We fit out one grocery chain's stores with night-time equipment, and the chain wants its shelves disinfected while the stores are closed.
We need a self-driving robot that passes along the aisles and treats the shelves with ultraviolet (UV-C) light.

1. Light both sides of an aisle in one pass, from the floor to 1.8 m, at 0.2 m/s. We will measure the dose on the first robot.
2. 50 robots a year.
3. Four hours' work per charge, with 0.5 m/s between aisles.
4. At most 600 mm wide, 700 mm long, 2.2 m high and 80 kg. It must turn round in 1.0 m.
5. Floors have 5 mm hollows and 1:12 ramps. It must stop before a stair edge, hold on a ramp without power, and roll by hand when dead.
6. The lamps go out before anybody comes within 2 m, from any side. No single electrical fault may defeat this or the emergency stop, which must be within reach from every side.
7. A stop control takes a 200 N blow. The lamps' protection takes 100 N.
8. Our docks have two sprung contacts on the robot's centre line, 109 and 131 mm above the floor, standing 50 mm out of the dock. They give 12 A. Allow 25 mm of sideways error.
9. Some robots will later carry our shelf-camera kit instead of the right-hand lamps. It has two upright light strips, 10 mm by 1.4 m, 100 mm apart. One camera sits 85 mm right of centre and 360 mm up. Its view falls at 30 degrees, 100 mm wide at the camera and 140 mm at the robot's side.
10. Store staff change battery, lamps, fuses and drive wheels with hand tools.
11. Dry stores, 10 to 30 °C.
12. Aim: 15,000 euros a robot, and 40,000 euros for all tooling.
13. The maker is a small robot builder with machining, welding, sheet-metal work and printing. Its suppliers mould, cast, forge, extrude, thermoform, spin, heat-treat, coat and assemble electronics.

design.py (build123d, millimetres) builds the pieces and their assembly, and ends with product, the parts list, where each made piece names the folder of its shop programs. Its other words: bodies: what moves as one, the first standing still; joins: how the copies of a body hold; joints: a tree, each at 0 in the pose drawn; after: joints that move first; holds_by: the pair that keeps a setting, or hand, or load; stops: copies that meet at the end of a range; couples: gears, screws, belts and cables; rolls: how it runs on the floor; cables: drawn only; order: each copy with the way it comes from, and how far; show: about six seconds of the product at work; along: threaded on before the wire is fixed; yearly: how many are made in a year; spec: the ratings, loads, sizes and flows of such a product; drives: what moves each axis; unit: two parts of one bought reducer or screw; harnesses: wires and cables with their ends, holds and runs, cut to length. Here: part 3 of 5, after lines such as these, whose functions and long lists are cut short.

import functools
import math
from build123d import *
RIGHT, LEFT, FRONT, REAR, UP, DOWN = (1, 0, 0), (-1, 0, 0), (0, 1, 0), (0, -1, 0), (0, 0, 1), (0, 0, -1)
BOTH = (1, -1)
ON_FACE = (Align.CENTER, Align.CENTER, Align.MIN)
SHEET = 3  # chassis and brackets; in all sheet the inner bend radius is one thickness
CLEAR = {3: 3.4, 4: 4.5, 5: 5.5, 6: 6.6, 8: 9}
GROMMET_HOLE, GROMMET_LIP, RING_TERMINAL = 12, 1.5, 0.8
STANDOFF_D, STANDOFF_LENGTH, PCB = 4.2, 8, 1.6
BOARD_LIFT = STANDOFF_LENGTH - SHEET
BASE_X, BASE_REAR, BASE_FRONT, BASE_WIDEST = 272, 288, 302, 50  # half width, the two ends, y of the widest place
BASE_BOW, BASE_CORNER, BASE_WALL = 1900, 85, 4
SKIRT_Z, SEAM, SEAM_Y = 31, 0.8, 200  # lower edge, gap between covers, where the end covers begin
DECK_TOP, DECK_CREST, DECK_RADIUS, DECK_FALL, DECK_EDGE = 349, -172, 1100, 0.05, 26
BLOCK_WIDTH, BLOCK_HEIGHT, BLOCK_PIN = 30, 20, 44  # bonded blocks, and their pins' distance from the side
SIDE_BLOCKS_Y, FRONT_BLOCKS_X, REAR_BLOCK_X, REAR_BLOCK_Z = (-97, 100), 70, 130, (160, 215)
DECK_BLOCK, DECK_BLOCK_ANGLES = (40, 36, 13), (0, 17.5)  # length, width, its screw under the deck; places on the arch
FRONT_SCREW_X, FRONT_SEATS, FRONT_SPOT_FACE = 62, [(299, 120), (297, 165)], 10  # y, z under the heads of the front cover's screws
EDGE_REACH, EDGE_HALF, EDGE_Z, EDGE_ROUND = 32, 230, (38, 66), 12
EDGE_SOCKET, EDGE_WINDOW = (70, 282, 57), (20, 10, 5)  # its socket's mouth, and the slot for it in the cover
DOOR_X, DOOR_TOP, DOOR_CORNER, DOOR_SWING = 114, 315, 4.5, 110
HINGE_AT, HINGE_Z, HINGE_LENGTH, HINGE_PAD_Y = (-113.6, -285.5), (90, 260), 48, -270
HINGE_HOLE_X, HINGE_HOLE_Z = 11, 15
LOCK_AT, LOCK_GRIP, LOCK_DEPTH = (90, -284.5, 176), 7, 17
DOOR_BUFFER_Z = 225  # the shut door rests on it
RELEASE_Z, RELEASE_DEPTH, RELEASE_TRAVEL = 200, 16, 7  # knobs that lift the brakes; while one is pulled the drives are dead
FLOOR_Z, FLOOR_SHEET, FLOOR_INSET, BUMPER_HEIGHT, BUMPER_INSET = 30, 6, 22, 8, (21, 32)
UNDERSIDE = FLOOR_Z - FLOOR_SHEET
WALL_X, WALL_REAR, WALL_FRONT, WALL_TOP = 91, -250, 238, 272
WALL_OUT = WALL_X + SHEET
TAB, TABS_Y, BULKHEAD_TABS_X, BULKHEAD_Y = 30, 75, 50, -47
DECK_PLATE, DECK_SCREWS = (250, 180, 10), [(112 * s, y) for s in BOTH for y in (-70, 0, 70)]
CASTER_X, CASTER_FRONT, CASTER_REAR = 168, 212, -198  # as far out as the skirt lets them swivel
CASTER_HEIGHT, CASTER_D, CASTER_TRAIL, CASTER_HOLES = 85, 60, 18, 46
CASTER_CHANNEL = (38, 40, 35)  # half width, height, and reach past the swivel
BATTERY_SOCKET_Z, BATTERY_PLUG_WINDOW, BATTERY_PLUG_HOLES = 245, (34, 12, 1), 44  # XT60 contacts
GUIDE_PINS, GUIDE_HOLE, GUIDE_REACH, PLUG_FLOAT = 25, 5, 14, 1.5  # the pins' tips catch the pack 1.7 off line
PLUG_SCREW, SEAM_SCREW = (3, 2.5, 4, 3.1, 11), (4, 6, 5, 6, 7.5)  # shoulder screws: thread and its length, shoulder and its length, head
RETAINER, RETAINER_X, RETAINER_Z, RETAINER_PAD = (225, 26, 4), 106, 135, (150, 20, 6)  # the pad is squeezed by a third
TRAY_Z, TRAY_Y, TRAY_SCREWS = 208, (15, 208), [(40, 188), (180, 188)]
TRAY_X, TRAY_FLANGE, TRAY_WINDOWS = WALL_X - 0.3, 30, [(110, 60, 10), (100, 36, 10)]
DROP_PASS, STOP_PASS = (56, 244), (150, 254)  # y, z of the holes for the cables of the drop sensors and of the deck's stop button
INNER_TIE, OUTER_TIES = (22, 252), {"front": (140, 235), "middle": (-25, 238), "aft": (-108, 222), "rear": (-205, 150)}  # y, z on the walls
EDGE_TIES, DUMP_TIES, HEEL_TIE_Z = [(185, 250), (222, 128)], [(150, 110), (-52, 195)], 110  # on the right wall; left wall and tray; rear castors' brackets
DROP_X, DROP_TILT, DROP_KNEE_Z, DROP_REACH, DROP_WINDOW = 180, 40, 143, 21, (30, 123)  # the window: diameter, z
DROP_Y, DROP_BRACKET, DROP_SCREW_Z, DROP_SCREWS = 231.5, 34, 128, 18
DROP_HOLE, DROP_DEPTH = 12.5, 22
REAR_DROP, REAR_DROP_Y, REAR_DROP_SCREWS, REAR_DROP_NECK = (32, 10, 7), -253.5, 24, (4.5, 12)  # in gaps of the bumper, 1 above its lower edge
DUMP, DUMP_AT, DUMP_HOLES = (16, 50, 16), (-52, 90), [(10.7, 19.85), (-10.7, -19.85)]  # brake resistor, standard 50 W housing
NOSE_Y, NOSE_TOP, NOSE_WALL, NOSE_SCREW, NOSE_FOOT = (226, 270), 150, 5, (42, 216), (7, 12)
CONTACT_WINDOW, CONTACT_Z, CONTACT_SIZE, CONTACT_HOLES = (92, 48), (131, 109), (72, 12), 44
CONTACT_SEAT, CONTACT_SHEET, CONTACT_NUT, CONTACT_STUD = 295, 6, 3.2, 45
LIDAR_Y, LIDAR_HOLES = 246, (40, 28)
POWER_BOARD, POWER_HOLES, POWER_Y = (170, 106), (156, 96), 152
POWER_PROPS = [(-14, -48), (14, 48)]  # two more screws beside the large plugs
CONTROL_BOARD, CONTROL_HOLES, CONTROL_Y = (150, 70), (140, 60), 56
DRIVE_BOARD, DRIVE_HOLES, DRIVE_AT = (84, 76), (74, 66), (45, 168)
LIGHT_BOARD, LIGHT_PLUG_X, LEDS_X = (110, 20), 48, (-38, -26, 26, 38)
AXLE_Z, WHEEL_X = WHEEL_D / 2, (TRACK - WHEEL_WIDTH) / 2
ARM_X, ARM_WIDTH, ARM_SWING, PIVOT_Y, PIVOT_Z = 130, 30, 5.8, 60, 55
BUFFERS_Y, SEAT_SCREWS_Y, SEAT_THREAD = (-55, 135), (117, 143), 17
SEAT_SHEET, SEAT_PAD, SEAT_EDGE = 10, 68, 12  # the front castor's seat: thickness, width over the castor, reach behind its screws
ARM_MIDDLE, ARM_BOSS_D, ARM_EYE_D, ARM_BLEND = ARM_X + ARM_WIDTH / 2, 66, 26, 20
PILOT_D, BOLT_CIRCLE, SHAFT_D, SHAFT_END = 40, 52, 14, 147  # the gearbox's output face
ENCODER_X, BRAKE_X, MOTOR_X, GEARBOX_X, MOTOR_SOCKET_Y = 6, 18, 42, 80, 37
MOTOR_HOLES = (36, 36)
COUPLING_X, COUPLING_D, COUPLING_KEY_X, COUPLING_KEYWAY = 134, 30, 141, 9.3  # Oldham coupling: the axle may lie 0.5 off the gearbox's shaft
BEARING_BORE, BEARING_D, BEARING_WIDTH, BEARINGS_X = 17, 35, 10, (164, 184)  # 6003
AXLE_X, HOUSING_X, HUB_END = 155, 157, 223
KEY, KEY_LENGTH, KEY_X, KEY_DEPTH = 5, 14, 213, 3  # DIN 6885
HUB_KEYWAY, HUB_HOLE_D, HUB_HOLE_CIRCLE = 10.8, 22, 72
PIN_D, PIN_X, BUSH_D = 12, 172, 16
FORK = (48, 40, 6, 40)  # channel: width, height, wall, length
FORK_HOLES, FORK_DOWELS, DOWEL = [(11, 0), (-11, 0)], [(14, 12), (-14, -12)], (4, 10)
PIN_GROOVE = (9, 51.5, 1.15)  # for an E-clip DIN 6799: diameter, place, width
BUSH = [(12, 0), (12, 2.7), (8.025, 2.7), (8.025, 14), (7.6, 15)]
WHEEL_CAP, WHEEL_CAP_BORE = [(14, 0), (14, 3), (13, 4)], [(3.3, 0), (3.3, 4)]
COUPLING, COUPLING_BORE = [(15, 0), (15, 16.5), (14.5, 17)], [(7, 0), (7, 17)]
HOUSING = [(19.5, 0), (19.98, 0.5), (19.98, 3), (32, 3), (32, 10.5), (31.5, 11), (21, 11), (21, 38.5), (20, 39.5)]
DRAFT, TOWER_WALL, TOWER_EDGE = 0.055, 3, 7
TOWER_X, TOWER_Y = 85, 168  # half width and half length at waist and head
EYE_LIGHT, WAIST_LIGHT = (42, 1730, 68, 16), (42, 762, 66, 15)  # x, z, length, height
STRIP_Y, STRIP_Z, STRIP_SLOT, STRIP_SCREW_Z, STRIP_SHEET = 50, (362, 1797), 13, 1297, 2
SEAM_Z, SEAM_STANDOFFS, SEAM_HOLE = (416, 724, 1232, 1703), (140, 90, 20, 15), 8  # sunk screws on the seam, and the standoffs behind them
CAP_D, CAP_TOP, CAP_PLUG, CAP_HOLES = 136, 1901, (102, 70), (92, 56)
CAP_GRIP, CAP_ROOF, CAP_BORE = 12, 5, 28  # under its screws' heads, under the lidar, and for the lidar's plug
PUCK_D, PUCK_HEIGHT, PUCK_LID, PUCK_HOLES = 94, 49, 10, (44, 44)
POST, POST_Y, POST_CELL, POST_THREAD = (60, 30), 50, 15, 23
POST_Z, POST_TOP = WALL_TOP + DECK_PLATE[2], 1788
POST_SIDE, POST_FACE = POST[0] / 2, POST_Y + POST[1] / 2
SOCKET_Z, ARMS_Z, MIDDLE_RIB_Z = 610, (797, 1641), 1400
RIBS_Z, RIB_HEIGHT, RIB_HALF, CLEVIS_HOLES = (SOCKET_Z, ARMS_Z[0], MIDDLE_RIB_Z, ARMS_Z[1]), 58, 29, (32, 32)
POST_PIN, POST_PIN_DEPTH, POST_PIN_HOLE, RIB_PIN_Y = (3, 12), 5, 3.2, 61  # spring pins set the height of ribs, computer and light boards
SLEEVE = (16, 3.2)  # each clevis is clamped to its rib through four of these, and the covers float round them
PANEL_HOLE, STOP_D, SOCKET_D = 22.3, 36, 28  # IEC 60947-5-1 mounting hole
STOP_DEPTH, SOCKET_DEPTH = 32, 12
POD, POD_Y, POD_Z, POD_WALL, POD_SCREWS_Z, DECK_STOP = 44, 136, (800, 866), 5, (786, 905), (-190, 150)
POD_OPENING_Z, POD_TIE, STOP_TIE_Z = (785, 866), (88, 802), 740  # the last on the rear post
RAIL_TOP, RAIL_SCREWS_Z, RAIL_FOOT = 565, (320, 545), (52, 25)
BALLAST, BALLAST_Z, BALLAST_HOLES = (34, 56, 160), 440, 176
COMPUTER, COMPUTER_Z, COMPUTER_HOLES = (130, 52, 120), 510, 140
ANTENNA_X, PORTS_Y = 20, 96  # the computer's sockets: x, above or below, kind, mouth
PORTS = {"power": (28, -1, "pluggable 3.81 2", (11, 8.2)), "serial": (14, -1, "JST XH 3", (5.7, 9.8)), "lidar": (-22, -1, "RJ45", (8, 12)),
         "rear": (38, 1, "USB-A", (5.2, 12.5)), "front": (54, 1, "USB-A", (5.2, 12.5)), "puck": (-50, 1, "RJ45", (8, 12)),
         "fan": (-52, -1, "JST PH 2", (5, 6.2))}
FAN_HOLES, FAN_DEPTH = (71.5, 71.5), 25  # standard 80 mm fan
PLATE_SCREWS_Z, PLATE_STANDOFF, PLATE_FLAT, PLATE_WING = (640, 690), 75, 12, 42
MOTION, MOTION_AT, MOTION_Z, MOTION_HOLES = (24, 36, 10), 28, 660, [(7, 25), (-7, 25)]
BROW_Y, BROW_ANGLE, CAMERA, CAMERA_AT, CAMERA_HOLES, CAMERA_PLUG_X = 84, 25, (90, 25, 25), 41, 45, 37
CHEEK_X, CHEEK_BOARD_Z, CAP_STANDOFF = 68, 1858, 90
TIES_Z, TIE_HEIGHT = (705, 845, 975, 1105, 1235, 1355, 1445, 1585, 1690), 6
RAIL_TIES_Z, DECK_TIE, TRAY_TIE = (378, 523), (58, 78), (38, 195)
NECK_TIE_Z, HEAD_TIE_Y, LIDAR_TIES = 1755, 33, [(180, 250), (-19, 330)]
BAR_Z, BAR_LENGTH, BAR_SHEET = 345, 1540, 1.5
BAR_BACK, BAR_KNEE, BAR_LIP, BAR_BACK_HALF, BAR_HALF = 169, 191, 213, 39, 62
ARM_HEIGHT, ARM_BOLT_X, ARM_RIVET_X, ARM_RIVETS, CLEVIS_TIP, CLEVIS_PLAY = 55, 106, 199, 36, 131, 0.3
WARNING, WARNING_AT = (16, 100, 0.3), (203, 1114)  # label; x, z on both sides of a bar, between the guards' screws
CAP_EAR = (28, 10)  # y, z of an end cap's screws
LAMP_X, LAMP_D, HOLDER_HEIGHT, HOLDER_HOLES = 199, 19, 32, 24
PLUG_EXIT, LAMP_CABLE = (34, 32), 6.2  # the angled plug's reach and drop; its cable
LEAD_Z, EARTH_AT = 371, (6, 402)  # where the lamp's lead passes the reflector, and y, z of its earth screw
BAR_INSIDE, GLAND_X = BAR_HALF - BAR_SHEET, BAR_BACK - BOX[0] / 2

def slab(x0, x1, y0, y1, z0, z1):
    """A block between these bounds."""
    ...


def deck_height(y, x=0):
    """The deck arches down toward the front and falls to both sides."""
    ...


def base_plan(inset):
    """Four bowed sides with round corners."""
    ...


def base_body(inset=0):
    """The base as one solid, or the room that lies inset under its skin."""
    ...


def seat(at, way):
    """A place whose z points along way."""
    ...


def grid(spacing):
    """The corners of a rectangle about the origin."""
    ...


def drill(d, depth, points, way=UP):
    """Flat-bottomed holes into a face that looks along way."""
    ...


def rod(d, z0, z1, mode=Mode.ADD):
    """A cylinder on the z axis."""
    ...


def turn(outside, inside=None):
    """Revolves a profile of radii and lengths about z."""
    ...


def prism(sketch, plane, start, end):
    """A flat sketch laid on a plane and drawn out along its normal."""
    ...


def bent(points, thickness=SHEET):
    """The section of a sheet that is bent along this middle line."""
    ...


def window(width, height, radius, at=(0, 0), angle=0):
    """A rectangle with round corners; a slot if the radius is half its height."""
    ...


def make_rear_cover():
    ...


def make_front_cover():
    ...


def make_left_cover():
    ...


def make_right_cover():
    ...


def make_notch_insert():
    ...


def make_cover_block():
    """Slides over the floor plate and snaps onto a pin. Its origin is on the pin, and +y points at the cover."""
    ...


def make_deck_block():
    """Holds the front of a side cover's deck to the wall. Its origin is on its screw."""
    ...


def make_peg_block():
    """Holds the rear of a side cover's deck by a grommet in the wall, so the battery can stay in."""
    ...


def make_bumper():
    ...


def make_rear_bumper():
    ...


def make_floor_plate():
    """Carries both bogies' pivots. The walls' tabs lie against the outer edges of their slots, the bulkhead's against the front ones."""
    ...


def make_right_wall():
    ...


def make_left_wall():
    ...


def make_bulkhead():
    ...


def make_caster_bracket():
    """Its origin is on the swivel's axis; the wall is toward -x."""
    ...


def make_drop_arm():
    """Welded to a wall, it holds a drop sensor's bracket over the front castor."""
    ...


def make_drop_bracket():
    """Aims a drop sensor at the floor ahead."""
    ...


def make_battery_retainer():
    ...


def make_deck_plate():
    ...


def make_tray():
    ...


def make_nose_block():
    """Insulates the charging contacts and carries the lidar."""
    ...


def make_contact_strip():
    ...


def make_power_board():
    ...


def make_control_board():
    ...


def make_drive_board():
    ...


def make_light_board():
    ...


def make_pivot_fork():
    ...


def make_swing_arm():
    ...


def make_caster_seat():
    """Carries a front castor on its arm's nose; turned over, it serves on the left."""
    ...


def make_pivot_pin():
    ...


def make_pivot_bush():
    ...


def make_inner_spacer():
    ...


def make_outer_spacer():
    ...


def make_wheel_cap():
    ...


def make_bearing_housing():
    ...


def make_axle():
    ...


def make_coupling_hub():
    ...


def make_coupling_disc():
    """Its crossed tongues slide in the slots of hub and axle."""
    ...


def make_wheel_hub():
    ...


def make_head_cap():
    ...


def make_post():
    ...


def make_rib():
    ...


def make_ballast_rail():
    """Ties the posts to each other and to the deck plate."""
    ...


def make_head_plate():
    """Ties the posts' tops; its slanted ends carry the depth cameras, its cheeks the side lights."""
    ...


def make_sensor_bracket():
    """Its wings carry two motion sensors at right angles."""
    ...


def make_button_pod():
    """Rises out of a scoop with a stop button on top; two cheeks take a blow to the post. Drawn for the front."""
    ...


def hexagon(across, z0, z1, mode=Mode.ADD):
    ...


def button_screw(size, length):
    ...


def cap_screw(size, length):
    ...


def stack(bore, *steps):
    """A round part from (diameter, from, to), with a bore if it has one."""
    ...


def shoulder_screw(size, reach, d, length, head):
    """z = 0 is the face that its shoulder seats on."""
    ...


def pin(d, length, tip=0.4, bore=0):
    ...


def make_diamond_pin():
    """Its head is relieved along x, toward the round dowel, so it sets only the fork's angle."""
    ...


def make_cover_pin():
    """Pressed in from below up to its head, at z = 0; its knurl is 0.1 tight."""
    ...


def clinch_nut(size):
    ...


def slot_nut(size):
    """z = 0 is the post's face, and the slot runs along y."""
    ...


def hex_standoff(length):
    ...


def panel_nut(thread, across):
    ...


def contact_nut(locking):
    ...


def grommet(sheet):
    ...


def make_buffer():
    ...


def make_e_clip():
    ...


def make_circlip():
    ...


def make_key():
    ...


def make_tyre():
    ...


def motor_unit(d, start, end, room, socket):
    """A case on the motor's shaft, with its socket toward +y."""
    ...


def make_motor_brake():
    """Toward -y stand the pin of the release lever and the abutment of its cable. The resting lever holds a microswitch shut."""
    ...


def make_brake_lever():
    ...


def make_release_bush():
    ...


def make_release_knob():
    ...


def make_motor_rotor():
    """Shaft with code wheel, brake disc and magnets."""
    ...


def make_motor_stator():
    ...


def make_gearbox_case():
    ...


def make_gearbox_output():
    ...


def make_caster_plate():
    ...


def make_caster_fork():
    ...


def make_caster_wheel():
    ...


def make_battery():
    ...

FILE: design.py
def make_battery_plug():
    """Its flange floats on the bulkhead at z = 0; the tapered pins line it up before the battery reaches the contacts."""
    guide = pin(GUIDE_HOLE - 0.1, SHEET + GUIDE_REACH, tip=1.7)
    with BuildPart() as part:
        add(slab(-7.75, 7.75, -4, 4, -SHEET - 7.5, 11))
        chamfer(part.edges().group_by(Axis.Z)[0], 0.8)
        add(prism(window(BATTERY_PLUG_HOLES + 13, 16, 4), Plane.XY, 0, 3))
        with Locations(*[seat((s * GUIDE_PINS / 2, 0, 0), DOWN) for s in BOTH]):
            add(guide)
        drill(3.5, 7, [(s * 3.6, 0, -SHEET - 7.5) for s in BOTH], DOWN)
        drill(PLUG_SCREW[2] + 2 * PLUG_FLOAT, 3, [(s * BATTERY_PLUG_HOLES / 2, 0) for s in BOTH], DOWN)
    return part.part


def make_retainer_pad():
    with BuildPart() as part:
        Box(*RETAINER_PAD, align=ON_FACE)
    return part.part


def make_fan():
    with BuildPart() as part:
        add(prism(window(80, 80, 4), Plane.XY, 0, FAN_DEPTH))
        rod(76, 0, FAN_DEPTH, Mode.SUBTRACT)
        rod(32, 2, 23)
        with Locations(*[Rot(0, 0, 360 * k / 7) * Pos(26.5, 0, 12.5) * Rot(40, 0, 0) for k in range(7)]):
            Box(24, 1.2, 18)
        drill(CLEAR[4], FAN_DEPTH, grid(FAN_HOLES), DOWN)
    return part.part


def make_fan_guard():
    with BuildPart() as part:
        with BuildSketch():
            for r in (36, 29, 22, 15, 8):
                Circle(r + 0.8)
                Circle(r - 0.8, mode=Mode.SUBTRACT)
            for angle in (45, -45):
                Rectangle(math.hypot(*FAN_HOLES), 3, rotation=angle)
            with GridLocations(*FAN_HOLES, 2, 2):
                Circle(4)
                Circle(CLEAR[4] / 2, mode=Mode.SUBTRACT)
        extrude(amount=1.5)
    return part.part


def make_antenna():
    with BuildPart() as part:
        turn([(3.175, -6), (3.175, 0), (4.5, 0), (4.5, 10), (3.5, 48), (2, 50)])
    return part.part


def make_drop_sensor():
    """Its shoulder lies on z = 0, and it looks along +z."""
    with BuildPart() as part:
        add(stack(0, (16, -DROP_DEPTH, 0), (12, 0, 8)))
        drill(8, 1, [(0, 0, 8)])
    return part.part


def make_rear_drop_sensor():
    """Its top lies on z = 0, where the lead leaves by a neck. The window in its bevel looks toward -y and down."""
    length, width, height = REAR_DROP
    with BuildPart() as part:
        add(prism(window(length, width, width / 2), Plane.XY, -3, 0))
        add(slab(-length / 4, length / 4, -width / 2, width / 2, -height, 0))
        rod(REAR_DROP_NECK[0] - 0.3, 0, REAR_DROP_NECK[1])
        with Locations(Pos(0, 1.5 - width / 2, 2.5 - height) * Rot(90 + DROP_TILT, 0, 0)):
            Box(length, width, height, align=ON_FACE, mode=Mode.SUBTRACT)
            Box(9, 3.5, 1, mode=Mode.SUBTRACT)
        drill(CLEAR[3], 3, [(s * REAR_DROP_SCREWS / 2, 0) for s in BOTH])
    return part.part


def make_safety_edge():
    """Foam round two chains of break contacts. Its back follows the front cover, through which its socket reaches."""
    x, y, z = EDGE_SOCKET
    with BuildPart() as part:
        extrude(base_plan(-EDGE_REACH).moved(Pos(0, 0, EDGE_Z[0])), amount=EDGE_Z[1] - EDGE_Z[0], dir=UP)
        fillet(part.edges().filter_by(GeomType.CIRCLE), EDGE_ROUND)
        add(slab(-EDGE_HALF, EDGE_HALF, SEAM_Y, 400, 0, 100), mode=Mode.INTERSECT)
        add(base_body(), mode=Mode.SUBTRACT)
        add(slab(x - 6.5, x + 6.5, y, BASE_FRONT, z - 3.5, z + 3.5))
        add(slab(x - 5.1, x + 5.1, y, y + 6, z - 2.5, z + 2.5), mode=Mode.SUBTRACT)  # JST PH
    return part.part


def make_brake_resistor():
    with BuildPart() as part:
        Box(*DUMP, align=ON_FACE)
        chamfer(part.edges().filter_by(Axis.Y).group_by(Axis.Z)[-1], 3)
        add([prism(window(9, 10, 2, at), Plane.XY, 0, 2) for at in DUMP_HOLES])
        add([slab(x - 4.5, x + 4.5, y - 6, y + 6, 2, DUMP[2]) for x, y in DUMP_HOLES], mode=Mode.SUBTRACT)
        drill(CLEAR[3], 2, DUMP_HOLES, DOWN)
    return part.part


def make_lidar():
    with BuildPart() as part:
        add(prism(window(50, 50, 5), Plane.XY, 0, 34))
        turn([(23, 34), (20, 62), (22, 62), (22, 68), (20, 70)])
        drill(3, 6, grid(LIDAR_HOLES), DOWN)
    return part.part


def make_puck():
    with BuildPart() as part:
        r = PUCK_D / 2
        turn([(r, 0), (r, 3), (r - 1, 3), (r - 1, PUCK_HEIGHT - PUCK_LID)])
        drill(3, 7, grid(PUCK_HOLES), DOWN)
        add(slab(-6, 6, -4, 4, 0, 13), mode=Mode.SUBTRACT)  # RJ45
    return part.part


def make_puck_lid():
    """The metal cap that closes the lidar's window ring."""
    with BuildPart() as part:
        rod(PUCK_D, PUCK_HEIGHT - PUCK_LID, PUCK_HEIGHT)
        fillet(part.edges().sort_by(Axis.Z)[-1], 4)
    return part.part


def make_depth_camera():
    """Its back lies on z = 0, and it looks along -z."""
    width, height, depth = CAMERA
    with BuildPart() as part:
        add(prism(window(width, height, 8), Plane.XY, -depth, 0))
        add(prism(window(width - 8, height - 7, height / 2 - 3.5), Plane.XY, -depth, 0.6 - depth), mode=Mode.SUBTRACT)
        drill(9, 2, [(x, 0, -depth) for x in (-31, -12, 17, 31)], DOWN)
        drill(3, 5, [(s * CAMERA_HOLES / 2, 0) for s in BOTH])
        add(prism(window(8.4, 2.6, 1.3, (CAMERA_PLUG_X, 0), 90), Plane.XY, -6.5, 0), mode=Mode.SUBTRACT)  # USB-C
    return part.part


def make_computer():
    """Its back lies on the post, at y = 0."""
    width, depth, height = COMPUTER
    with BuildPart() as part:
        add(slab(-width / 2, width / 2, 0, depth, -height / 2, height / 2))
        add([slab(x - 2.5, x + 2.5, depth - 9, depth, -height, height) for x in range(-56, 57, 8)], mode=Mode.SUBTRACT)
        add(slab(-POST_SIDE, POST_SIDE, 0, SHEET, -COMPUTER_HOLES / 2 - 8, COMPUTER_HOLES / 2 + 8))
        drill(CLEAR[6], SHEET, [(x, 0, z) for x, z in grid((2 * POST_CELL, COMPUTER_HOLES))], REAR)
        drill(POST_PIN_HOLE, SHEET, [(0, 0, COMPUTER_HOLES / 2)], REAR)
        add([slab(x - 5, x + 5, 0, depth, z - 5, z + 5) for x, z in grid(FAN_HOLES)])
        drill(4, 10, [(x, depth, z) for x, z in grid(FAN_HOLES)], FRONT)
        drill(6.35, 7, [(s * ANTENNA_X, PORTS_Y - POST_FACE, height / 2) for s in BOTH])  # SMA
        for x, s, _, mouth in PORTS.values():
            with Locations((x, PORTS_Y - POST_FACE, s * height / 2)):
                Box(*mouth, 16, mode=Mode.SUBTRACT)
    return part.part


def make_ballast():
    depth, width, length = BALLAST
    with BuildPart() as part:
        add(slab(0, depth, -width / 2, width / 2, -length / 2, length / 2))
        fillet(part.edges().filter_by(Axis.Z).group_by(Axis.X)[-1], 4)
        add(slab(0, 2, -width / 2, width / 2, -BALLAST_HOLES / 2 - 7, BALLAST_HOLES / 2 + 7))
        drill(CLEAR[5], 2, [(0, 0, s * BALLAST_HOLES / 2) for s in BOTH], LEFT)
    return part.part


def make_stop_button():
    with BuildPart() as part:
        add(stack(0, (21, -STOP_DEPTH, -10), (22, -10, 0), (STOP_D, 0, 15), (20, 15, 20), (STOP_D, 20, 29)))
        fillet(part.edges().sort_by(Axis.Z)[-1], 6)
        add(slab(-6.2, 6.2, -2.9, 2.9, -STOP_DEPTH, 7 - STOP_DEPTH), mode=Mode.SUBTRACT)  # JST XH
    return part.part


def make_motion_sensor():
    """Its back lies on z = 0, with the socket below."""
    width, height, depth = MOTION
    with BuildPart() as part:
        add(prism(window(width, height, 2), Plane.XY, 0, depth))
        add(prism(window(width, 24, 2, (0, height / 2)), Plane.XY, 0, 3))
        drill(CLEAR[3], 3, MOTION_HOLES, DOWN)
        with Locations((0, -height / 2, depth / 2)):
            Box(20, 5, 12, mode=Mode.SUBTRACT)  # JST PH
    return part.part


def make_lamp_socket():
    with BuildPart() as part:
        add(stack(0, (22, -SOCKET_DEPTH, 0), (SOCKET_D, 0, 9), (18, 9, 18)))
    return part.part


def make_lamp_plug():
    """An angled plug; its cable leaves toward -y."""
    with BuildPart() as part:
        add(stack(0, (25, 10, 22), (20, 22, PLUG_EXIT[0] + 9)))
        fillet(part.edges().sort_by(Axis.Z)[-1], 5)
        with PolarLocations(13, 12):
            Cylinder(1.3, 44, mode=Mode.SUBTRACT)
        with Locations(seat((0, 0, PLUG_EXIT[0]), REAR)):
            Cone(8, 5, PLUG_EXIT[1], align=ON_FACE)
        rod(18, 10, 18, Mode.SUBTRACT)
    return part.part


def make_gland():
    with BuildPart() as part:
        turn([(6, -8), (6, 5.5), (8.35, 5.5), (8.35, 16), (8, 17), (6, 22)])
        hexagon(15, 0, 3.5)
        rod(LAMP_CABLE, -8, 22, Mode.SUBTRACT)
    return part.part


def make_lamp():
    length = BAR_LENGTH - 2 * HOLDER_HEIGHT
    return stack(0, (9, -7, 0), (LAMP_D + 2, 0, 24), (LAMP_D, 24, length - 24), (LAMP_D + 2, length - 24, length), (9, length, length + 7))


def lamp_holder(d):
    with BuildPart() as part:
        add(prism(window(HOLDER_HOLES + 10, 14, 7, angle=90), Plane.XY, 0, 6))
        rod(d, 0, HOLDER_HEIGHT)
        drill(9.1, 8, [(0, 0, HOLDER_HEIGHT)])
        drill(3, 6, [(0, s * HOLDER_HOLES / 2) for s in BOTH], DOWN)
    return part.part


def make_hinge_frame_leaf():
    """About the pin; the lug beside the knuckle stops the door."""
    half, reach = HINGE_LENGTH / 2, WALL_REAR - HINGE_AT[1]
    with BuildPart() as part:
        rod(8, -8, 8)
        rod(4, -half, half)
        add([slab(-2.4, -0.4, 0, 6, -8, 8), slab(-2.4, -0.4, 4.5, reach, -half, half), slab(-HINGE_HOLE_X - 6, -0.4, reach - 2, reach, -half, half)])
        add([lug.rotate(Axis.Z, -DOOR_SWING) for lug in (slab(2.6, 3.8, 3.3, 4.3, -half, half), slab(2.6, 3.8, 0, 4.3, -8, 8))])
        drill(CLEAR[4], 2, [(-HINGE_HOLE_X, reach, s * HINGE_HOLE_Z) for s in BOTH], FRONT)
    return part.part


def make_hinge_door_leaf():
    half, reach = HINGE_LENGTH / 2, HINGE_PAD_Y - HINGE_AT[1]
    with BuildPart() as part:
        rod(8, -half, half)
        add([slab(0.6, 2.6, 0, reach + 2, -half, half), slab(0.6, HINGE_HOLE_X + 6, reach, reach + 2, -half, half)])
        rod(12, -8.1, 8.1, Mode.SUBTRACT)
        rod(4.06, -half, half, Mode.SUBTRACT)
        drill(CLEAR[3], 2, [(HINGE_HOLE_X, reach, s * HINGE_HOLE_Z) for s in BOTH], REAR)
    return part.part


def make_lock_body():
    with BuildPart() as part:
        rod(19, -LOCK_DEPTH, 0)
        Box(16, 20, 60, mode=Mode.INTERSECT)
        turn([(13, 0), (13, 2), (10.5, 4)])
        rod(12.06, -LOCK_DEPTH, 4, Mode.SUBTRACT)
        rod(15.1, 2, 4, Mode.SUBTRACT)
    return part.part


def make_lock_plug():
    with BuildPart() as part:
        add(stack(0, (12, -LOCK_DEPTH - 0.1, 2.05), (15, 2.05, 4.5)))
        add(slab(-3.5, 3.5, -3.5, 3.5, -LOCK_DEPTH - 2, -LOCK_DEPTH))
        add(slab(-1, 1, -4.5, 4.5, -4, 5), mode=Mode.SUBTRACT)
        drill(4, 8, [(0, 0, -LOCK_DEPTH - 2)], DOWN)
    return part.part


def make_lock_cam():
    """Cranked, so that its tip lies behind the rear cover's edge."""
    low = -LOCK_DEPTH - 1.1
    with BuildPart() as part:
        add(prism(bent([(-8, low), (17, low), (17, -9), (31, -9)], 2), Plane.XZ, -7, 7))
        add(slab(-3.53, 3.53, -3.53, 3.53, -30, 0), mode=Mode.SUBTRACT)
    return part.part


def make_warning_label():
    with BuildPart() as part:
        Box(*WARNING, align=ON_FACE)
    return part.part


def make_tie_mount():
    """The cable runs along y."""
    with BuildPart() as part:
        Box(20, 20, 1.5, align=ON_FACE)
        Box(12, 9, TIE_HEIGHT, align=ON_FACE)
        add(slab(-7, 7, -2.5, 2.5, 1.5, 3.5), mode=Mode.SUBTRACT)
    return part.part


# ---------------------------------------------------------------- places

def upright(at, way):
    """A place on an upright face: z along way, y up."""
    return Location(Plane(at, x_dir=Vector(UP).cross(Vector(way)), z_dir=way))


def on_axle(x):
    return Pos(x, 0, AXLE_Z) * Rot(0, 90, 0)


def on_pivot(x, way):
    return Location(Plane((x, PIVOT_Y, PIVOT_Z), x_dir=DOWN, z_dir=(way, 0, 0)))


def block_place(turn_by, reach, widest, along):
    """A cover block on one of the four bowed sides."""
    radius = BASE_BOW - BLOCK_PIN
    return Rot(0, 0, turn_by) * Pos(widest, reach - BASE_BOW,
                                    FLOOR_Z) * Rot(0, 0, -math.degrees(math.asin((along - widest) / radius))) * Pos(0, radius)


def twice(*places):
    """These places on the right or front, then half a turn round."""
    return [side * at for side in (Location(), Rot(0, 0, 180)) for at in places]


def each(piece, places):
    return [at * piece for at in places]


FLIP = Rot(180, 0, 0)
SIDE_TURNS = [Location(), Rot(0, 180, 0)]  # a flat piece on the right, and turned over on the left
BEHIND = Pos(0, 0, -SHEET) * FLIP  # from the face of a sheet to its back
BLOCKS = [*(block_place(-90 * s, BASE_X, -s * BASE_WIDEST, -s * y) for s in BOTH for y in SIDE_BLOCKS_Y),
          *(block_place(0, BASE_FRONT, 0, s * FRONT_BLOCKS_X) for s in BOTH)]
NOSE_SCREWS = [Pos(s * NOSE_SCREW[0], NOSE_SCREW[1], FLOOR_Z) for s in BOTH]
PEG_BLOCKS, DECK_BLOCKS = ([Pos(s * WALL_OUT, DECK_CREST, deck_height(DECK_CREST, WALL_OUT) - DECK_RADIUS) * Rot(-angle, 0, 0)
                            * Pos(0, 0, DECK_RADIUS - BASE_WALL - DECK_BLOCK[2]) * Rot(0, 0, 90 - 90 * s) for s in BOTH] for angle in DECK_BLOCK_ANGLES)
WALL_GROMMETS = [*(seat((s * WALL_OUT, *at), (s, 0, 0)) for s, at in ((1, DROP_PASS), (-1, DROP_PASS), (-1, STOP_PASS))),
                 *(at * Rot(0, 90, 0) for at in PEG_BLOCKS)]
FRONT_SCREWS = [(s * FRONT_SCREW_X, y, z) for s in BOTH for y, z in FRONT_SEATS]
FORKS = [Pos(s * ARM_MIDDLE, PIVOT_Y, FLOOR_Z) * Rot(0, 0, 90) for s in BOTH]
FORK_SCREWS, DOWELS = ([at * Pos(hole) for at in FORKS for hole in holes] for holes in (FORK_HOLES, FORK_DOWELS))
DOWEL_SEATS = [at * Pos(0, 0, FORK[2]) * Rot(0, 0, math.degrees(math.atan2(*FORK_DOWELS[0][::-1]))) * FLIP for at in DOWELS]
RELEASES = [upright((s * RETAINER_X, WALL_REAR, RELEASE_Z), REAR) for s in BOTH]
DROP_KNEE = Pos(0, DROP_Y + SHEET / 2, DROP_KNEE_Z) * Rot(-DROP_TILT, 0, 0)
DROP_SENSORS = [Pos(s * DROP_X, 0) * DROP_KNEE * upright((0, -SHEET / 2, DROP_REACH), FRONT) for s in BOTH]
REAR_DROPS = [Pos(s * CASTER_X, REAR_DROP_Y, UNDERSIDE) for s in BOTH]
HEEL_SCREWS = [at * Pos(s * REAR_DROP_SCREWS / 2, 0, -3) * FLIP for at in REAR_DROPS for s in BOTH]
DUMP_SCREWS = [Pos(*DUMP_AT, FLOOR_Z + 2) * Pos(hole) for hole in DUMP_HOLES]
BUFFERS = [*(Pos(s * ARM_MIDDLE, y, FLOOR_Z) for s in BOTH for y in BUFFERS_Y), seat((RETAINER_X, WALL_REAR, DOOR_BUFFER_Z), REAR)]
BATTERY_PLUG = upright((0, BULKHEAD_Y + SHEET, BATTERY_SOCKET_Z), FRONT)
CONTACT_STUDS = [seat((s * CONTACT_HOLES / 2, NOSE_Y[1] - NOSE_WALL, z), REAR) for s in BOTH for z in CONTACT_Z]  # the first two take the wires
CASTERS = [(s * CASTER_X, y) for s in BOTH for y in (CASTER_FRONT, CASTER_REAR)]
CASTER_SCREWS = [(x + u, y + v) for x, y in CASTERS for u, v in grid((CASTER_HOLES, CASTER_HOLES))]
GEARBOX_BOLTS = grid((BOLT_CIRCLE / math.sqrt(2),) * 2)
HUB_HOLES = [(HUB_HOLE_CIRCLE / 2 * math.cos(k * math.pi / 3), HUB_HOLE_CIRCLE / 2 * math.sin(k * math.pi / 3)) for k in range(6)]
MOTORS = [on_axle(0), Rot(0, 0, 180) * on_axle(0) * Rot(0, 0, 180)]  # both have their sockets toward the front
TRAY_STANDOFFS = [(x, POWER_Y + y) for x, y in grid(POWER_HOLES) + POWER_PROPS] + [(x, CONTROL_Y + y) for x, y in grid(CONTROL_HOLES)]
DRIVE_BOARDS = [upright((s * DRIVE_AT[0], BULKHEAD_Y + STANDOFF_LENGTH, DRIVE_AT[1]), FRONT) * Rot(0, 0, 90 + 90 * s) for s in BOTH]
DRIVE_SCREWS = [at * Pos(x, y) for at in DRIVE_BOARDS for x, y in grid(DRIVE_HOLES)]
HINGES = [Pos(*HINGE_AT, z) for z in HINGE_Z]
HINGE_SCREWS_Z = [z + s * HINGE_HOLE_Z for z in HINGE_Z for s in BOTH]
LOCK = upright(LOCK_AT, REAR)
CROWN_X, PLATE_Y = TOWER_X - TOWER_WALL, POST_FACE + PLATE_STANDOFF
CAP_SEAT = POST_TOP + SHEET + CAP_STANDOFF
SEAM_SEATS = [(POST_FACE + length, z) for z, length in zip(SEAM_Z, SEAM_STANDOFFS)]
NECK_STEP = Vector(SEAM_SEATS[3]) - Vector(SEAM_SEATS[2])  # the shaft's tabs serve at the neck too
POST_SCREWS_Z, CLEVIS_X = SEAM_Z + PLATE_SCREWS_Z + POD_SCREWS_Z, CROWN_X + SLEEVE[1]
CAMERAS = twice(Pos(0, BROW_Y, POST_TOP) * Rot(BROW_ANGLE, 0, 0) * Pos(0, CAMERA_AT))
POST_LIGHTS = twice(*[upright((0, POST_FACE, z), FRONT) for z in (WAIST_LIGHT[1] - 5, EYE_LIGHT[1])])
POST_PINS = [*(seat((s * POST_SIDE, RIB_PIN_Y, z), (s, 0, 0)) for s in BOTH for z in RIBS_Z),
             *(at * Pos(0, -(LIGHT_BOARD[1] + POST_PIN[0]) / 2) for at in POST_LIGHTS[:2]),
             seat((0, POST_FACE, COMPUTER_Z + COMPUTER_HOLES / 2), FRONT)]
TOWER_PINS = twice(*POST_PINS)[:-1]  # the rear post carries no computer
CHEEK_LIGHTS = twice(upright((CHEEK_X, 0, CHEEK_BOARD_Z), RIGHT))
POST_LIGHT_SCREWS = [at * Pos(s * POST_CELL, 0) for at in POST_LIGHTS for s in BOTH]
CHEEK_SCREWS = [at * Pos(s * POST_CELL, 0) for at in CHEEK_LIGHTS for s in BOTH]
BOARD_SEATS = [*(Pos(x, y, TRAY_Z + BOARD_LIFT) for x, y in TRAY_STANDOFFS), *DRIVE_SCREWS, *(at * Pos(0, 0, BOARD_LIFT) for at in CHEEK_SCREWS)]
COVER_INSERTS = [*(seat((s * REAR_BLOCK_X, WALL_REAR, z), FRONT) for s in BOTH for z in REAR_BLOCK_Z),
                 *(at * Rot(0, -90, 0) for at in DECK_BLOCKS), *(seat(at, FRONT) * Pos(0, 0, -SHEET) for at in FRONT_SCREWS)]
FRAME_SCREWS = [*twice(*[upright((POST_SIDE, s * POST_Y, z), RIGHT) for z in RIBS_Z + RAIL_SCREWS_Z for s in BOTH]),
                *(upright((x, POST_FACE, COMPUTER_Z + z), FRONT) for x, z in grid((2 * POST_CELL, COMPUTER_HOLES)))]
STRIP_SCREWS = [upright((POST_SIDE, s * STRIP_Y, STRIP_SCREW_Z), RIGHT) for s in BOTH]
STRIP_STANDOFF = CROWN_X - STRIP_SHEET - POST_SIDE
SOCKETS = twice(upright((CROWN_X, 0, SOCKET_Z), RIGHT))
DECK_NORMAL = Vector(-DECK_FALL, math.tan(math.asin((DECK_STOP[1] - DECK_CREST) / DECK_RADIUS)), 1).normalized()
STOPS = [Pos(0, POD_Y, POD_Z[1]), Location(Plane((*DECK_STOP, deck_height(*DECK_STOP[::-1])), x_dir=(1, 0, DECK_FALL), z_dir=DECK_NORMAL)),
         Pos(0, -POD_Y, POD_Z[1])]  # front, deck, rear
WINGS = [Pos(s * PLATE_FLAT, PLATE_Y + SHEET / 2) * Rot(0, 0, -45 * s) for s in BOTH]
MOTIONS = twice(*[at * upright((s * MOTION_AT, SHEET / 2, MOTION_Z), FRONT) for s, at in zip(BOTH, WINGS)])
MOTION_SCREWS = [at * Pos(hole) for at in MOTIONS for hole in MOTION_HOLES]
FAN = upright((0, POST_FACE + COMPUTER[1], COMPUTER_Z), FRONT)
CLEVIS_SCREWS = twice(*[upright((CLEVIS_X, y, z + up), RIGHT) for z in ARMS_Z for y, up in grid(CLEVIS_HOLES)])
ARM_BOLTS = twice(*[upright((ARM_BOLT_X, s * BAR_INSIDE, z), (0, s, 0)) for s in BOTH for z in ARMS_Z])

BAR_ENDS = [Pos(0, 0, BAR_Z), Pos(0, 0, BAR_Z + BAR_LENGTH) * FLIP]
HOLDERS = [at * Pos(LAMP_X, 0) for at in BAR_ENDS]
END_CAP_SCREWS = [at * seat((BAR_BACK, s * CAP_EAR[0], CAP_EAR[1]), LEFT) for at in BAR_ENDS for s in BOTH]
EARTH_SCREW = seat((BAR_BACK, *EARTH_AT), LEFT)
TIE_MOUNTS = {  # name: the copy that it sticks on, and its place
    **{f"{riser}{k}": (f"Post-{1 + (sy < 0)}", upright((sx * POST_SIDE, sy * POST_Y, z), (sx, 0, 0)))
       for riser, sx, sy in (("usb", 1, 1), ("lan", -1, 1), ("led", 1, -1)) for k, z in enumerate(TIES_Z) if sy > 0 or k},
    **{f"{name}{k}": place for k, s, wall in ((1, 1, "Right wall-1"), (2, -1, "Left wall-1")) for name, place in {
        "low": (f"Ballast rail-{k}", upright((s * (POST_SIDE + SHEET), POST_Y, RAIL_TIES_Z[0]), (s, 0, 0))),
        "high": (f"Ballast rail-{k}", upright((s * (POST_SIDE + SHEET), POST_Y, RAIL_TIES_Z[1]), (s, 0, 0))),
        "deck": ("Deck plate-1", Pos(s * DECK_TIE[0], DECK_TIE[1], POST_Z)),
        **{name: (wall, upright((s * WALL_OUT, *at), (s, 0, 0)) * Rot(0, 0, 90)) for name, at in OUTER_TIES.items()},
        "inner": (wall, upright((s * WALL_X, *INNER_TIE), (-s, 0, 0)) * Rot(0, 0, 90))}.items()},
    "tray": ("Tray-1", Pos(*TRAY_TIE, TRAY_Z - SHEET) * FLIP),
    "motion": ("Post-2", upright((POST_SIDE, -POST_Y, MOTION_Z), RIGHT) * Rot(0, 0, 90)),
    **{name: ("Post-1", upright((x, POST_FACE, RAIL_TIES_Z[0] - 25), FRONT)) for name, x in (("power", 19), ("serial", -2))},
    "lidar0": ("Left wall-1", upright((-WALL_X, *LIDAR_TIES[0]), RIGHT) * Rot(0, 0, 60)),
    "lidar1": ("Post-1", upright((LIDAR_TIES[1][0], POST_FACE, LIDAR_TIES[1][1]), FRONT)),
    "pod": ("Button pod-1", upright((-POD / 2, *POD_TIE), LEFT) * Rot(0, 0, 90)),
    "stop": ("Post-2", upright((-POST_SIDE, -POST_Y, STOP_TIE_Z), LEFT)),
    "pod2": ("Button pod-2", upright((-POD / 2, -POD_TIE[0], POD_TIE[1]), LEFT) * Rot(0, 0, -90)),
    "head": ("Head plate-1", Pos(0, -HEAD_TIE_Y, POST_TOP + SHEET)),
    "neck": ("Post-1", upright((0, POST_FACE - POST[1], NECK_TIE_Z), REAR)),
    **{f"heel{k}": (f"Caster bracket-{k}", upright((s * CASTER_X, CASTER_REAR - CASTER_CHANNEL[0] - SHEET / 2, HEEL_TIE_Z), REAR))
       for k, s in enumerate(BOTH, 1)},
    "edge0": ("Right wall-1", upright((WALL_X, *EDGE_TIES[0]), LEFT) * Rot(0, 0, 90)),
    "edge1": ("Right wall-1", upright((WALL_X, *EDGE_TIES[1]), LEFT)),
    "dump0": ("Left wall-1", upright((-WALL_X, *DUMP_TIES[0]), RIGHT)),
    "dump1": ("Tray-1", Pos(*DUMP_TIES[1], TRAY_Z - SHEET) * FLIP),
}

if __name__ == "__main__":
    assembly = Compound(children=[
        Pos(0, 0, FLOOR_Z) * make_floor_plate(),  # Floor plate-1
        Location() * make_right_wall(),  # Right wall-1
        Location() * make_left_wall(),  # Left wall-1
        Pos(0, BULKHEAD_Y) * make_bulkhead(),  # Bulkhead-1
        *each(make_caster_bracket(), [Pos(s * CASTER_X, CASTER_REAR, CASTER_HEIGHT) * Rot(0, 0, 90 - 90 * s) for s in BOTH]),  # Caster bracket
        *each(make_drop_arm(), [Pos(0, DROP_Y - SHEET / 2, DROP_SCREW_Z) * side for side in SIDE_TURNS]),  # Drop arm
        *each(make_bumper(), [Pos(0, 0, UNDERSIDE - BUMPER_HEIGHT / 2) * side for side in SIDE_TURNS]),  # Bumper
        Pos(0, 0, UNDERSIDE - BUMPER_HEIGHT / 2) * make_rear_bumper(),  # Rear bumper-1
        *each(clinch_nut(6), [Pos(x, y, CASTER_HEIGHT + SHEET) for x, y in CASTER_SCREWS if y < 0]),  # Caster nut
        *each(make_caster_plate(), [Pos(x, y) for x, y in CASTERS]),  # Caster plate
        *each(make_caster_fork(), [Pos(x, y) for x, y in CASTERS]),  # Caster fork
        *each(make_caster_wheel(), [seat((x, y - CASTER_TRAIL, CASTER_D / 2), RIGHT) for x, y in CASTERS]),  # Caster wheel
        *each(button_screw(6, 12), [seat((x, y, CASTER_HEIGHT - 3), DOWN) for x, y in CASTER_SCREWS]),  # Caster screw

        *each(make_pivot_fork(), FORKS),  # Pivot fork
        *each(pin(*DOWEL), DOWEL_SEATS[::2]),  # Fork dowel
        *each(make_diamond_pin(), DOWEL_SEATS[1::2]),  # Diamond pin
        *each(button_screw(6, 12), [at * Pos(0, 0, FORK[2]) for at in FORK_SCREWS]),  # Fork screw
        *each(make_swing_arm(), [upright((s * ARM_MIDDLE - ARM_WIDTH / 2, 0, AXLE_Z), RIGHT) for s in BOTH]),  # Swing arm
        *each(make_pivot_bush(), [on_pivot(s * (ARM_MIDDLE - t * (ARM_WIDTH / 2 + BUSH[1][1])), s * t) for s in BOTH for t in BOTH]),  # Pivot bush
        *each(make_pivot_pin(), [on_pivot(s * PIN_X, -s) for s in BOTH]),  # Pivot pin
        *each(make_e_clip(), [on_pivot(s * (PIN_X - PIN_GROOVE[1] - 0.02), -s) for s in BOTH]),  # Pin clip
        *each(make_gearbox_case(), twice(on_axle(0))),  # Gearbox case
        *each(make_gearbox_output(), twice(on_axle(0))),  # Gearbox output
        *each(make_motor_stator(), MOTORS),  # Motor stator
        *each(stack(8, (14, GEARBOX_X + 1, GEARBOX_X + 16), (18, GEARBOX_X + 3.1, GEARBOX_X + 16)), MOTORS),  # Gearbox sun
        *each(cap_screw(4, 45), [at * Pos(x, y, MOTOR_X) * FLIP for at in MOTORS for x, y in grid(MOTOR_HOLES)]),  # Motor screw
        *each(make_motor_rotor(), MOTORS),  # Motor rotor
        *each(make_motor_brake(), MOTORS),  # Motor brake
        *each(make_brake_lever(), MOTORS),  # Brake lever
        *each(motor_unit(40, ENCODER_X, BRAKE_X, 30, (10.2, 5)), MOTORS),  # Motor encoder
        *each(make_coupling_hub(), twice(on_axle(COUPLING_X))),  # Coupling hub
        *each(stack(0, (4, -6, 0)), twice(on_axle(COUPLING_KEY_X) * seat((COUPLING_D / 2, 0, 0), RIGHT))),  # Coupling screw
        *each(make_coupling_disc(), twice(on_axle((COUPLING_X + COUPLING[-1][1] + AXLE_X) / 2))),  # Coupling disc
        *each(make_bearing_housing(), twice(on_axle(HOUSING_X))),  # Bearing housing
        *each(cap_screw(5, 45), twice(*[on_axle(HOUSING_X + HOUSING[5][1]) * Pos(x, y) for x, y in GEARBOX_BOLTS])),  # Gearbox screw
        *each(stack(23, (BEARING_D, 0, BEARING_WIDTH)), twice(*[on_axle(x) for x in BEARINGS_X])),  # Bearing outer ring
        *each(stack(BEARING_BORE, (22.8, 0, BEARING_WIDTH)), twice(*[on_axle(x) for x in BEARINGS_X])),  # Bearing inner ring
        *each(make_outer_spacer(), twice(on_axle(BEARINGS_X[0] + BEARING_WIDTH))),  # Outer spacer
        *each(make_inner_spacer(), twice(*[on_axle(x + BEARING_WIDTH) for x in BEARINGS_X])),  # Inner spacer
        *each(make_circlip(), twice(on_axle(BEARINGS_X[0] - 1.5))),  # Bearing circlip
        *each(make_axle(), twice(on_axle(AXLE_X))),  # Axle
        *each(make_key(), twice(on_axle(KEY_X))),  # Wheel key
        *each(make_wheel_hub(), twice(on_axle(WHEEL_X))),  # Wheel hub
        *each(make_tyre(), twice(on_axle(WHEEL_X))),  # Tyre
        *each(make_wheel_cap(), twice(on_axle(HUB_END))),  # Wheel cap
        *each(cap_screw(6, 16), twice(on_axle(HUB_END + WHEEL_CAP[-1][1]))),  # Wheel screw
        *each(make_caster_seat(), [Pos(0, 0, CASTER_HEIGHT + SEAT_SHEET / 2) * side for side in SIDE_TURNS]),  # Caster seat
        *each(cap_screw(6, 25), [Pos(s * ARM_MIDDLE, y, CASTER_HEIGHT + SEAT_SHEET) for s in BOTH for y in SEAT_SCREWS_Y]),  # Seat screw
        *each(make_buffer(), BUFFERS),  # Buffer
        BUFFERS[-1] * BEHIND * clinch_nut(5),  # Buffer nut-1
        *each(make_release_bush(), RELEASES),  # Release bush
        *each(make_release_knob(), RELEASES),  # Release knob
        *each(panel_nut(8, 11), [at * BEHIND for at in RELEASES]),  # Release nut

        Location() * make_battery(),  # Battery-1
        upright((0, WALL_REAR, RETAINER_Z), REAR) * make_battery_retainer(),  # Battery retainer-1
        upright((0, WALL_REAR, RETAINER_Z), FRONT) * make_retainer_pad(),  # Retainer pad-1
        *each(clinch_nut(5), [seat((s * RETAINER_X, WALL_REAR + SHEET, RETAINER_Z), FRONT) for s in BOTH]),  # Retainer nut
        *each(button_screw(5, 10), [seat((s * RETAINER_X, WALL_REAR - SHEET, RETAINER_Z), REAR) for s in BOTH]),  # Retainer screw
        BATTERY_PLUG * make_battery_plug(),  # Battery plug-1
        *each(shoulder_screw(*PLUG_SCREW), [BATTERY_PLUG * Pos(s * BATTERY_PLUG_HOLES / 2, 0) for s in BOTH]),  # Plug screw
        *each(grommet(SHEET), WALL_GROMMETS),  # Wall grommet
        Pos(0, 0, TRAY_Z) * make_tray(),  # Tray-1
        *each(clinch_nut(5), [seat((s * (TRAY_X - SHEET), y, z), (-s, 0, 0)) for s in BOTH for y, z in TRAY_SCREWS]),  # Tray nut
        *each(button_screw(5, 10), [seat((s * WALL_OUT, y, z), (s, 0, 0)) for s in BOTH for y, z in TRAY_SCREWS]),  # Tray screw
        Pos(0, POWER_Y, TRAY_Z + BOARD_LIFT) * make_power_board(),  # Power board-1
        Pos(0, CONTROL_Y, TRAY_Z + BOARD_LIFT) * make_control_board(),  # Control board-1
        *each(make_drive_board(), DRIVE_BOARDS),  # Drive board
        *each(stack(3, (STANDOFF_D, 0, STANDOFF_LENGTH)), [at * Pos(0, 0, -STANDOFF_LENGTH) for at in BOARD_SEATS]),  # Board standoff
        *each(button_screw(3, 6), [at * Pos(0, 0, PCB) for at in BOARD_SEATS]),  # Board screw
        *each(make_drop_bracket(), [Pos(s * DROP_X, 0) for s in BOTH]),  # Drop bracket
        *each(button_screw(4, 8), [seat((s * DROP_X + t * DROP_SCREWS / 2, DROP_Y + SHEET, DROP_SCREW_Z), FRONT) for s in BOTH for t in BOTH]),  # Drop screw
        *each(make_drop_sensor(), DROP_SENSORS),  # Drop sensor
        *each(panel_nut(12, 17), [at * Pos(0, 0, SHEET) for at in DROP_SENSORS]),  # Drop nut
        *each(make_rear_drop_sensor(), REAR_DROPS),  # Rear drop sensor
        *each(button_screw(3, 8), HEEL_SCREWS),  # Rear drop screw
        Pos(*DUMP_AT, FLOOR_Z) * make_brake_resistor(),  # Brake resistor-1
        *each(button_screw(3, 8), DUMP_SCREWS),  # Resistor screw
        *each(button_screw(5, 20), [at * Pos(0, 0, NOSE_FOOT[1]) for at in NOSE_SCREWS]),  # Nose screw
        Location() * make_nose_block(),  # Nose block-1
        *each(make_contact_strip(), [upright((0, CONTACT_SEAT, z), FRONT) for z in CONTACT_Z]),  # Contact strip
        *each(stack(0, (4, -CONTACT_STUD, 0)), [seat((at.position.X, CONTACT_SEAT + CONTACT_SHEET - 0.2, at.position.Z), FRONT) for at in CONTACT_STUDS]),  # Contact stud
        *each(contact_nut(False), CONTACT_STUDS[:2]),  # Terminal nut
        *each(contact_nut(True), [at * Pos(0, 0, CONTACT_NUT + RING_TERMINAL) for at in CONTACT_STUDS[:2]] + CONTACT_STUDS[2:]),  # Contact nut
        Pos(0, LIDAR_Y, NOSE_TOP) * make_lidar(),  # Base lidar-1
        *each(button_screw(3, 10), [seat((x, LIDAR_Y + y, NOSE_TOP - NOSE_WALL), DOWN) for x, y in grid(LIDAR_HOLES)]),  # Lidar screw

        Pos(0, 0, WALL_TOP) * make_deck_plate(),  # Deck plate-1
        *each(clinch_nut(6), [seat((x, y, WALL_TOP - SHEET), DOWN) for x, y in DECK_SCREWS]),  # Deck nut
        *each(button_screw(6, 20), [Pos(x, y, POST_Z) for x, y in DECK_SCREWS]),  # Deck screw
        *each(make_post(), twice(Pos(0, POST_Y, POST_Z))),  # Post
        *each(cap_screw(8, 30), [seat((x, y, WALL_TOP), DOWN) for x, y in grid((2 * POST_CELL, 2 * POST_Y))]),  # Post foot screw
        *each(cap_screw(8, 20), [Pos(x, y, POST_TOP + SHEET) for x, y in grid((2 * POST_CELL, 2 * POST_Y))]),  # Post head screw
        *each(pin(*POST_PIN, tip=0.3, bore=1.8), [at * Pos(0, 0, -POST_PIN_DEPTH) for at in TOWER_PINS]),  # Post pin
        *each(make_rib(), twice(*[Pos(0, 0, z) for z in RIBS_Z])),  # Rib
        *each(make_ballast_rail(), twice(Pos(0, 0, POST_Z))),  # Ballast rail
        *each(button_screw(6, 12), [Pos(x, y, POST_Z + SHEET) for x, y in grid((2 * RAIL_FOOT[0], 2 * RAIL_FOOT[1]))]),  # Rail screw
        *each(slot_nut(6), FRAME_SCREWS),  # Frame slot nut
        *each(button_screw(6, 10), [at * Pos(0, 0, SHEET) for at in FRAME_SCREWS]),  # Frame screw
        *each(make_ballast(), twice(Pos(POST_SIDE + SHEET, 0, BALLAST_Z))),  # Ballast
        *each(clinch_nut(5), twice(*[seat((POST_SIDE, 0, BALLAST_Z + s * BALLAST_HOLES / 2), LEFT) for s in BOTH])),  # Ballast nut
        *each(button_screw(5, 8), twice(*[seat((POST_SIDE + SHEET + 2, 0, BALLAST_Z + s * BALLAST_HOLES / 2), RIGHT) for s in BOTH])),  # Ballast screw
        Pos(0, POST_FACE, COMPUTER_Z) * make_computer(),  # Computer-1
        *each(make_antenna(), [Pos(s * ANTENNA_X, PORTS_Y, COMPUTER_Z + COMPUTER[2] / 2) for s in BOTH]),  # Antenna
        FAN * make_fan(),  # Fan-1
        FAN * Pos(0, 0, FAN_DEPTH) * make_fan_guard(),  # Finger guard-1
        *each(cap_screw(4, 35), [FAN * Pos(x, y, FAN_DEPTH + 1.5) for x, y in grid(FAN_HOLES)]),  # Fan screw
        *each(make_sensor_bracket(), twice(Location())),  # Sensor bracket
        *each(hex_standoff(PLATE_STANDOFF), twice(*[upright((0, POST_FACE, z), FRONT) for z in PLATE_SCREWS_Z])),  # Plate standoff
        *each(button_screw(4, 10), twice(*[seat((0, PLATE_Y + SHEET, z), FRONT) for z in PLATE_SCREWS_Z])),  # Plate screw
        *each(make_motion_sensor(), MOTIONS),  # Motion sensor
        *each(button_screw(3, 6), [at * Pos(0, 0, 3) for at in MOTION_SCREWS]),  # Sensor screw
        *each(make_button_pod(), twice(Location())),  # Button pod
        *each(button_screw(4, 12), twice(*[seat((0, POST_FACE + POD_WALL, z), FRONT) for z in POD_SCREWS_Z])),  # Pod screw
        *each(make_stop_button(), STOPS),  # Stop button
        *each(make_lamp_socket(), SOCKETS),  # Lamp socket
        *each(panel_nut(22, 26), [*(at * BEHIND for at in (*SOCKETS, STOPS[0])), STOPS[1] * Pos(0, 0, -BASE_WALL - 0.05) * FLIP, STOPS[2] * BEHIND]),  # Panel nut
        *each(make_light_board(), [at * Pos(0, 0, BOARD_LIFT) for at in POST_LIGHTS + CHEEK_LIGHTS]),  # Light board
        *each(slot_nut(3), POST_LIGHT_SCREWS),  # Light slot nut
        *each(stack(3.2, (11, 0, BOARD_LIFT)), POST_LIGHT_SCREWS),  # Light spacer
        *each(button_screw(3, 12), [at * Pos(0, 0, BOARD_LIFT + PCB) for at in POST_LIGHT_SCREWS]),  # Light screw
        *each(make_tie_mount(), [at for _, at in TIE_MOUNTS.values()]),  # Tie mount
        Pos(0, 0, POST_TOP) * make_head_plate(),  # Head plate-1
        *each(make_depth_camera(), CAMERAS),  # Depth camera
        *each(button_screw(3, 6), [at * Pos(s * CAMERA_HOLES / 2, 0, SHEET) for at in CAMERAS for s in BOTH]),  # Camera screw
        *each(clinch_nut(4), [seat((x, y, POST_TOP), DOWN) for x, y in grid(CAP_HOLES)]),  # Head nut
        *each(hex_standoff(CAP_STANDOFF), [Pos(x, y, POST_TOP + SHEET) for x, y in grid(CAP_HOLES)]),  # Cap standoff
        Location() * make_head_cap(),  # Head cap-1
        *each(cap_screw(4, 20), [Pos(x, y, CAP_SEAT + CAP_GRIP) for x, y in grid(CAP_HOLES)]),  # Cap screw
        Pos(0, 0, CAP_TOP) * make_puck(),  # Lidar puck-1
        Pos(0, 0, CAP_TOP) * make_puck_lid(),  # Lidar lid-1
        *each(button_screw(3, 10), [seat((x, y, CAP_TOP - CAP_ROOF), DOWN) for x, y in grid(PUCK_HOLES)]),  # Puck screw

        Location() * make_rear_cover(),  # Rear cover-1
        Location() * make_front_cover(),  # Front cover-1
        Location() * make_right_cover(),  # Right cover-1
        Location() * make_left_cover(),  # Left cover-1
        Location() * make_notch_insert(),  # Notch insert-1
        Location() * make_safety_edge(),  # Safety edge-1
        *each(make_cover_block(), BLOCKS),  # Cover block
        *each(make_cover_pin(), [at * Pos(0, 0, -FLOOR_SHEET) for at in BLOCKS]),  # Cover pin
        *each(make_deck_block(), DECK_BLOCKS),  # Deck block
        *each(make_peg_block(), PEG_BLOCKS),  # Peg block
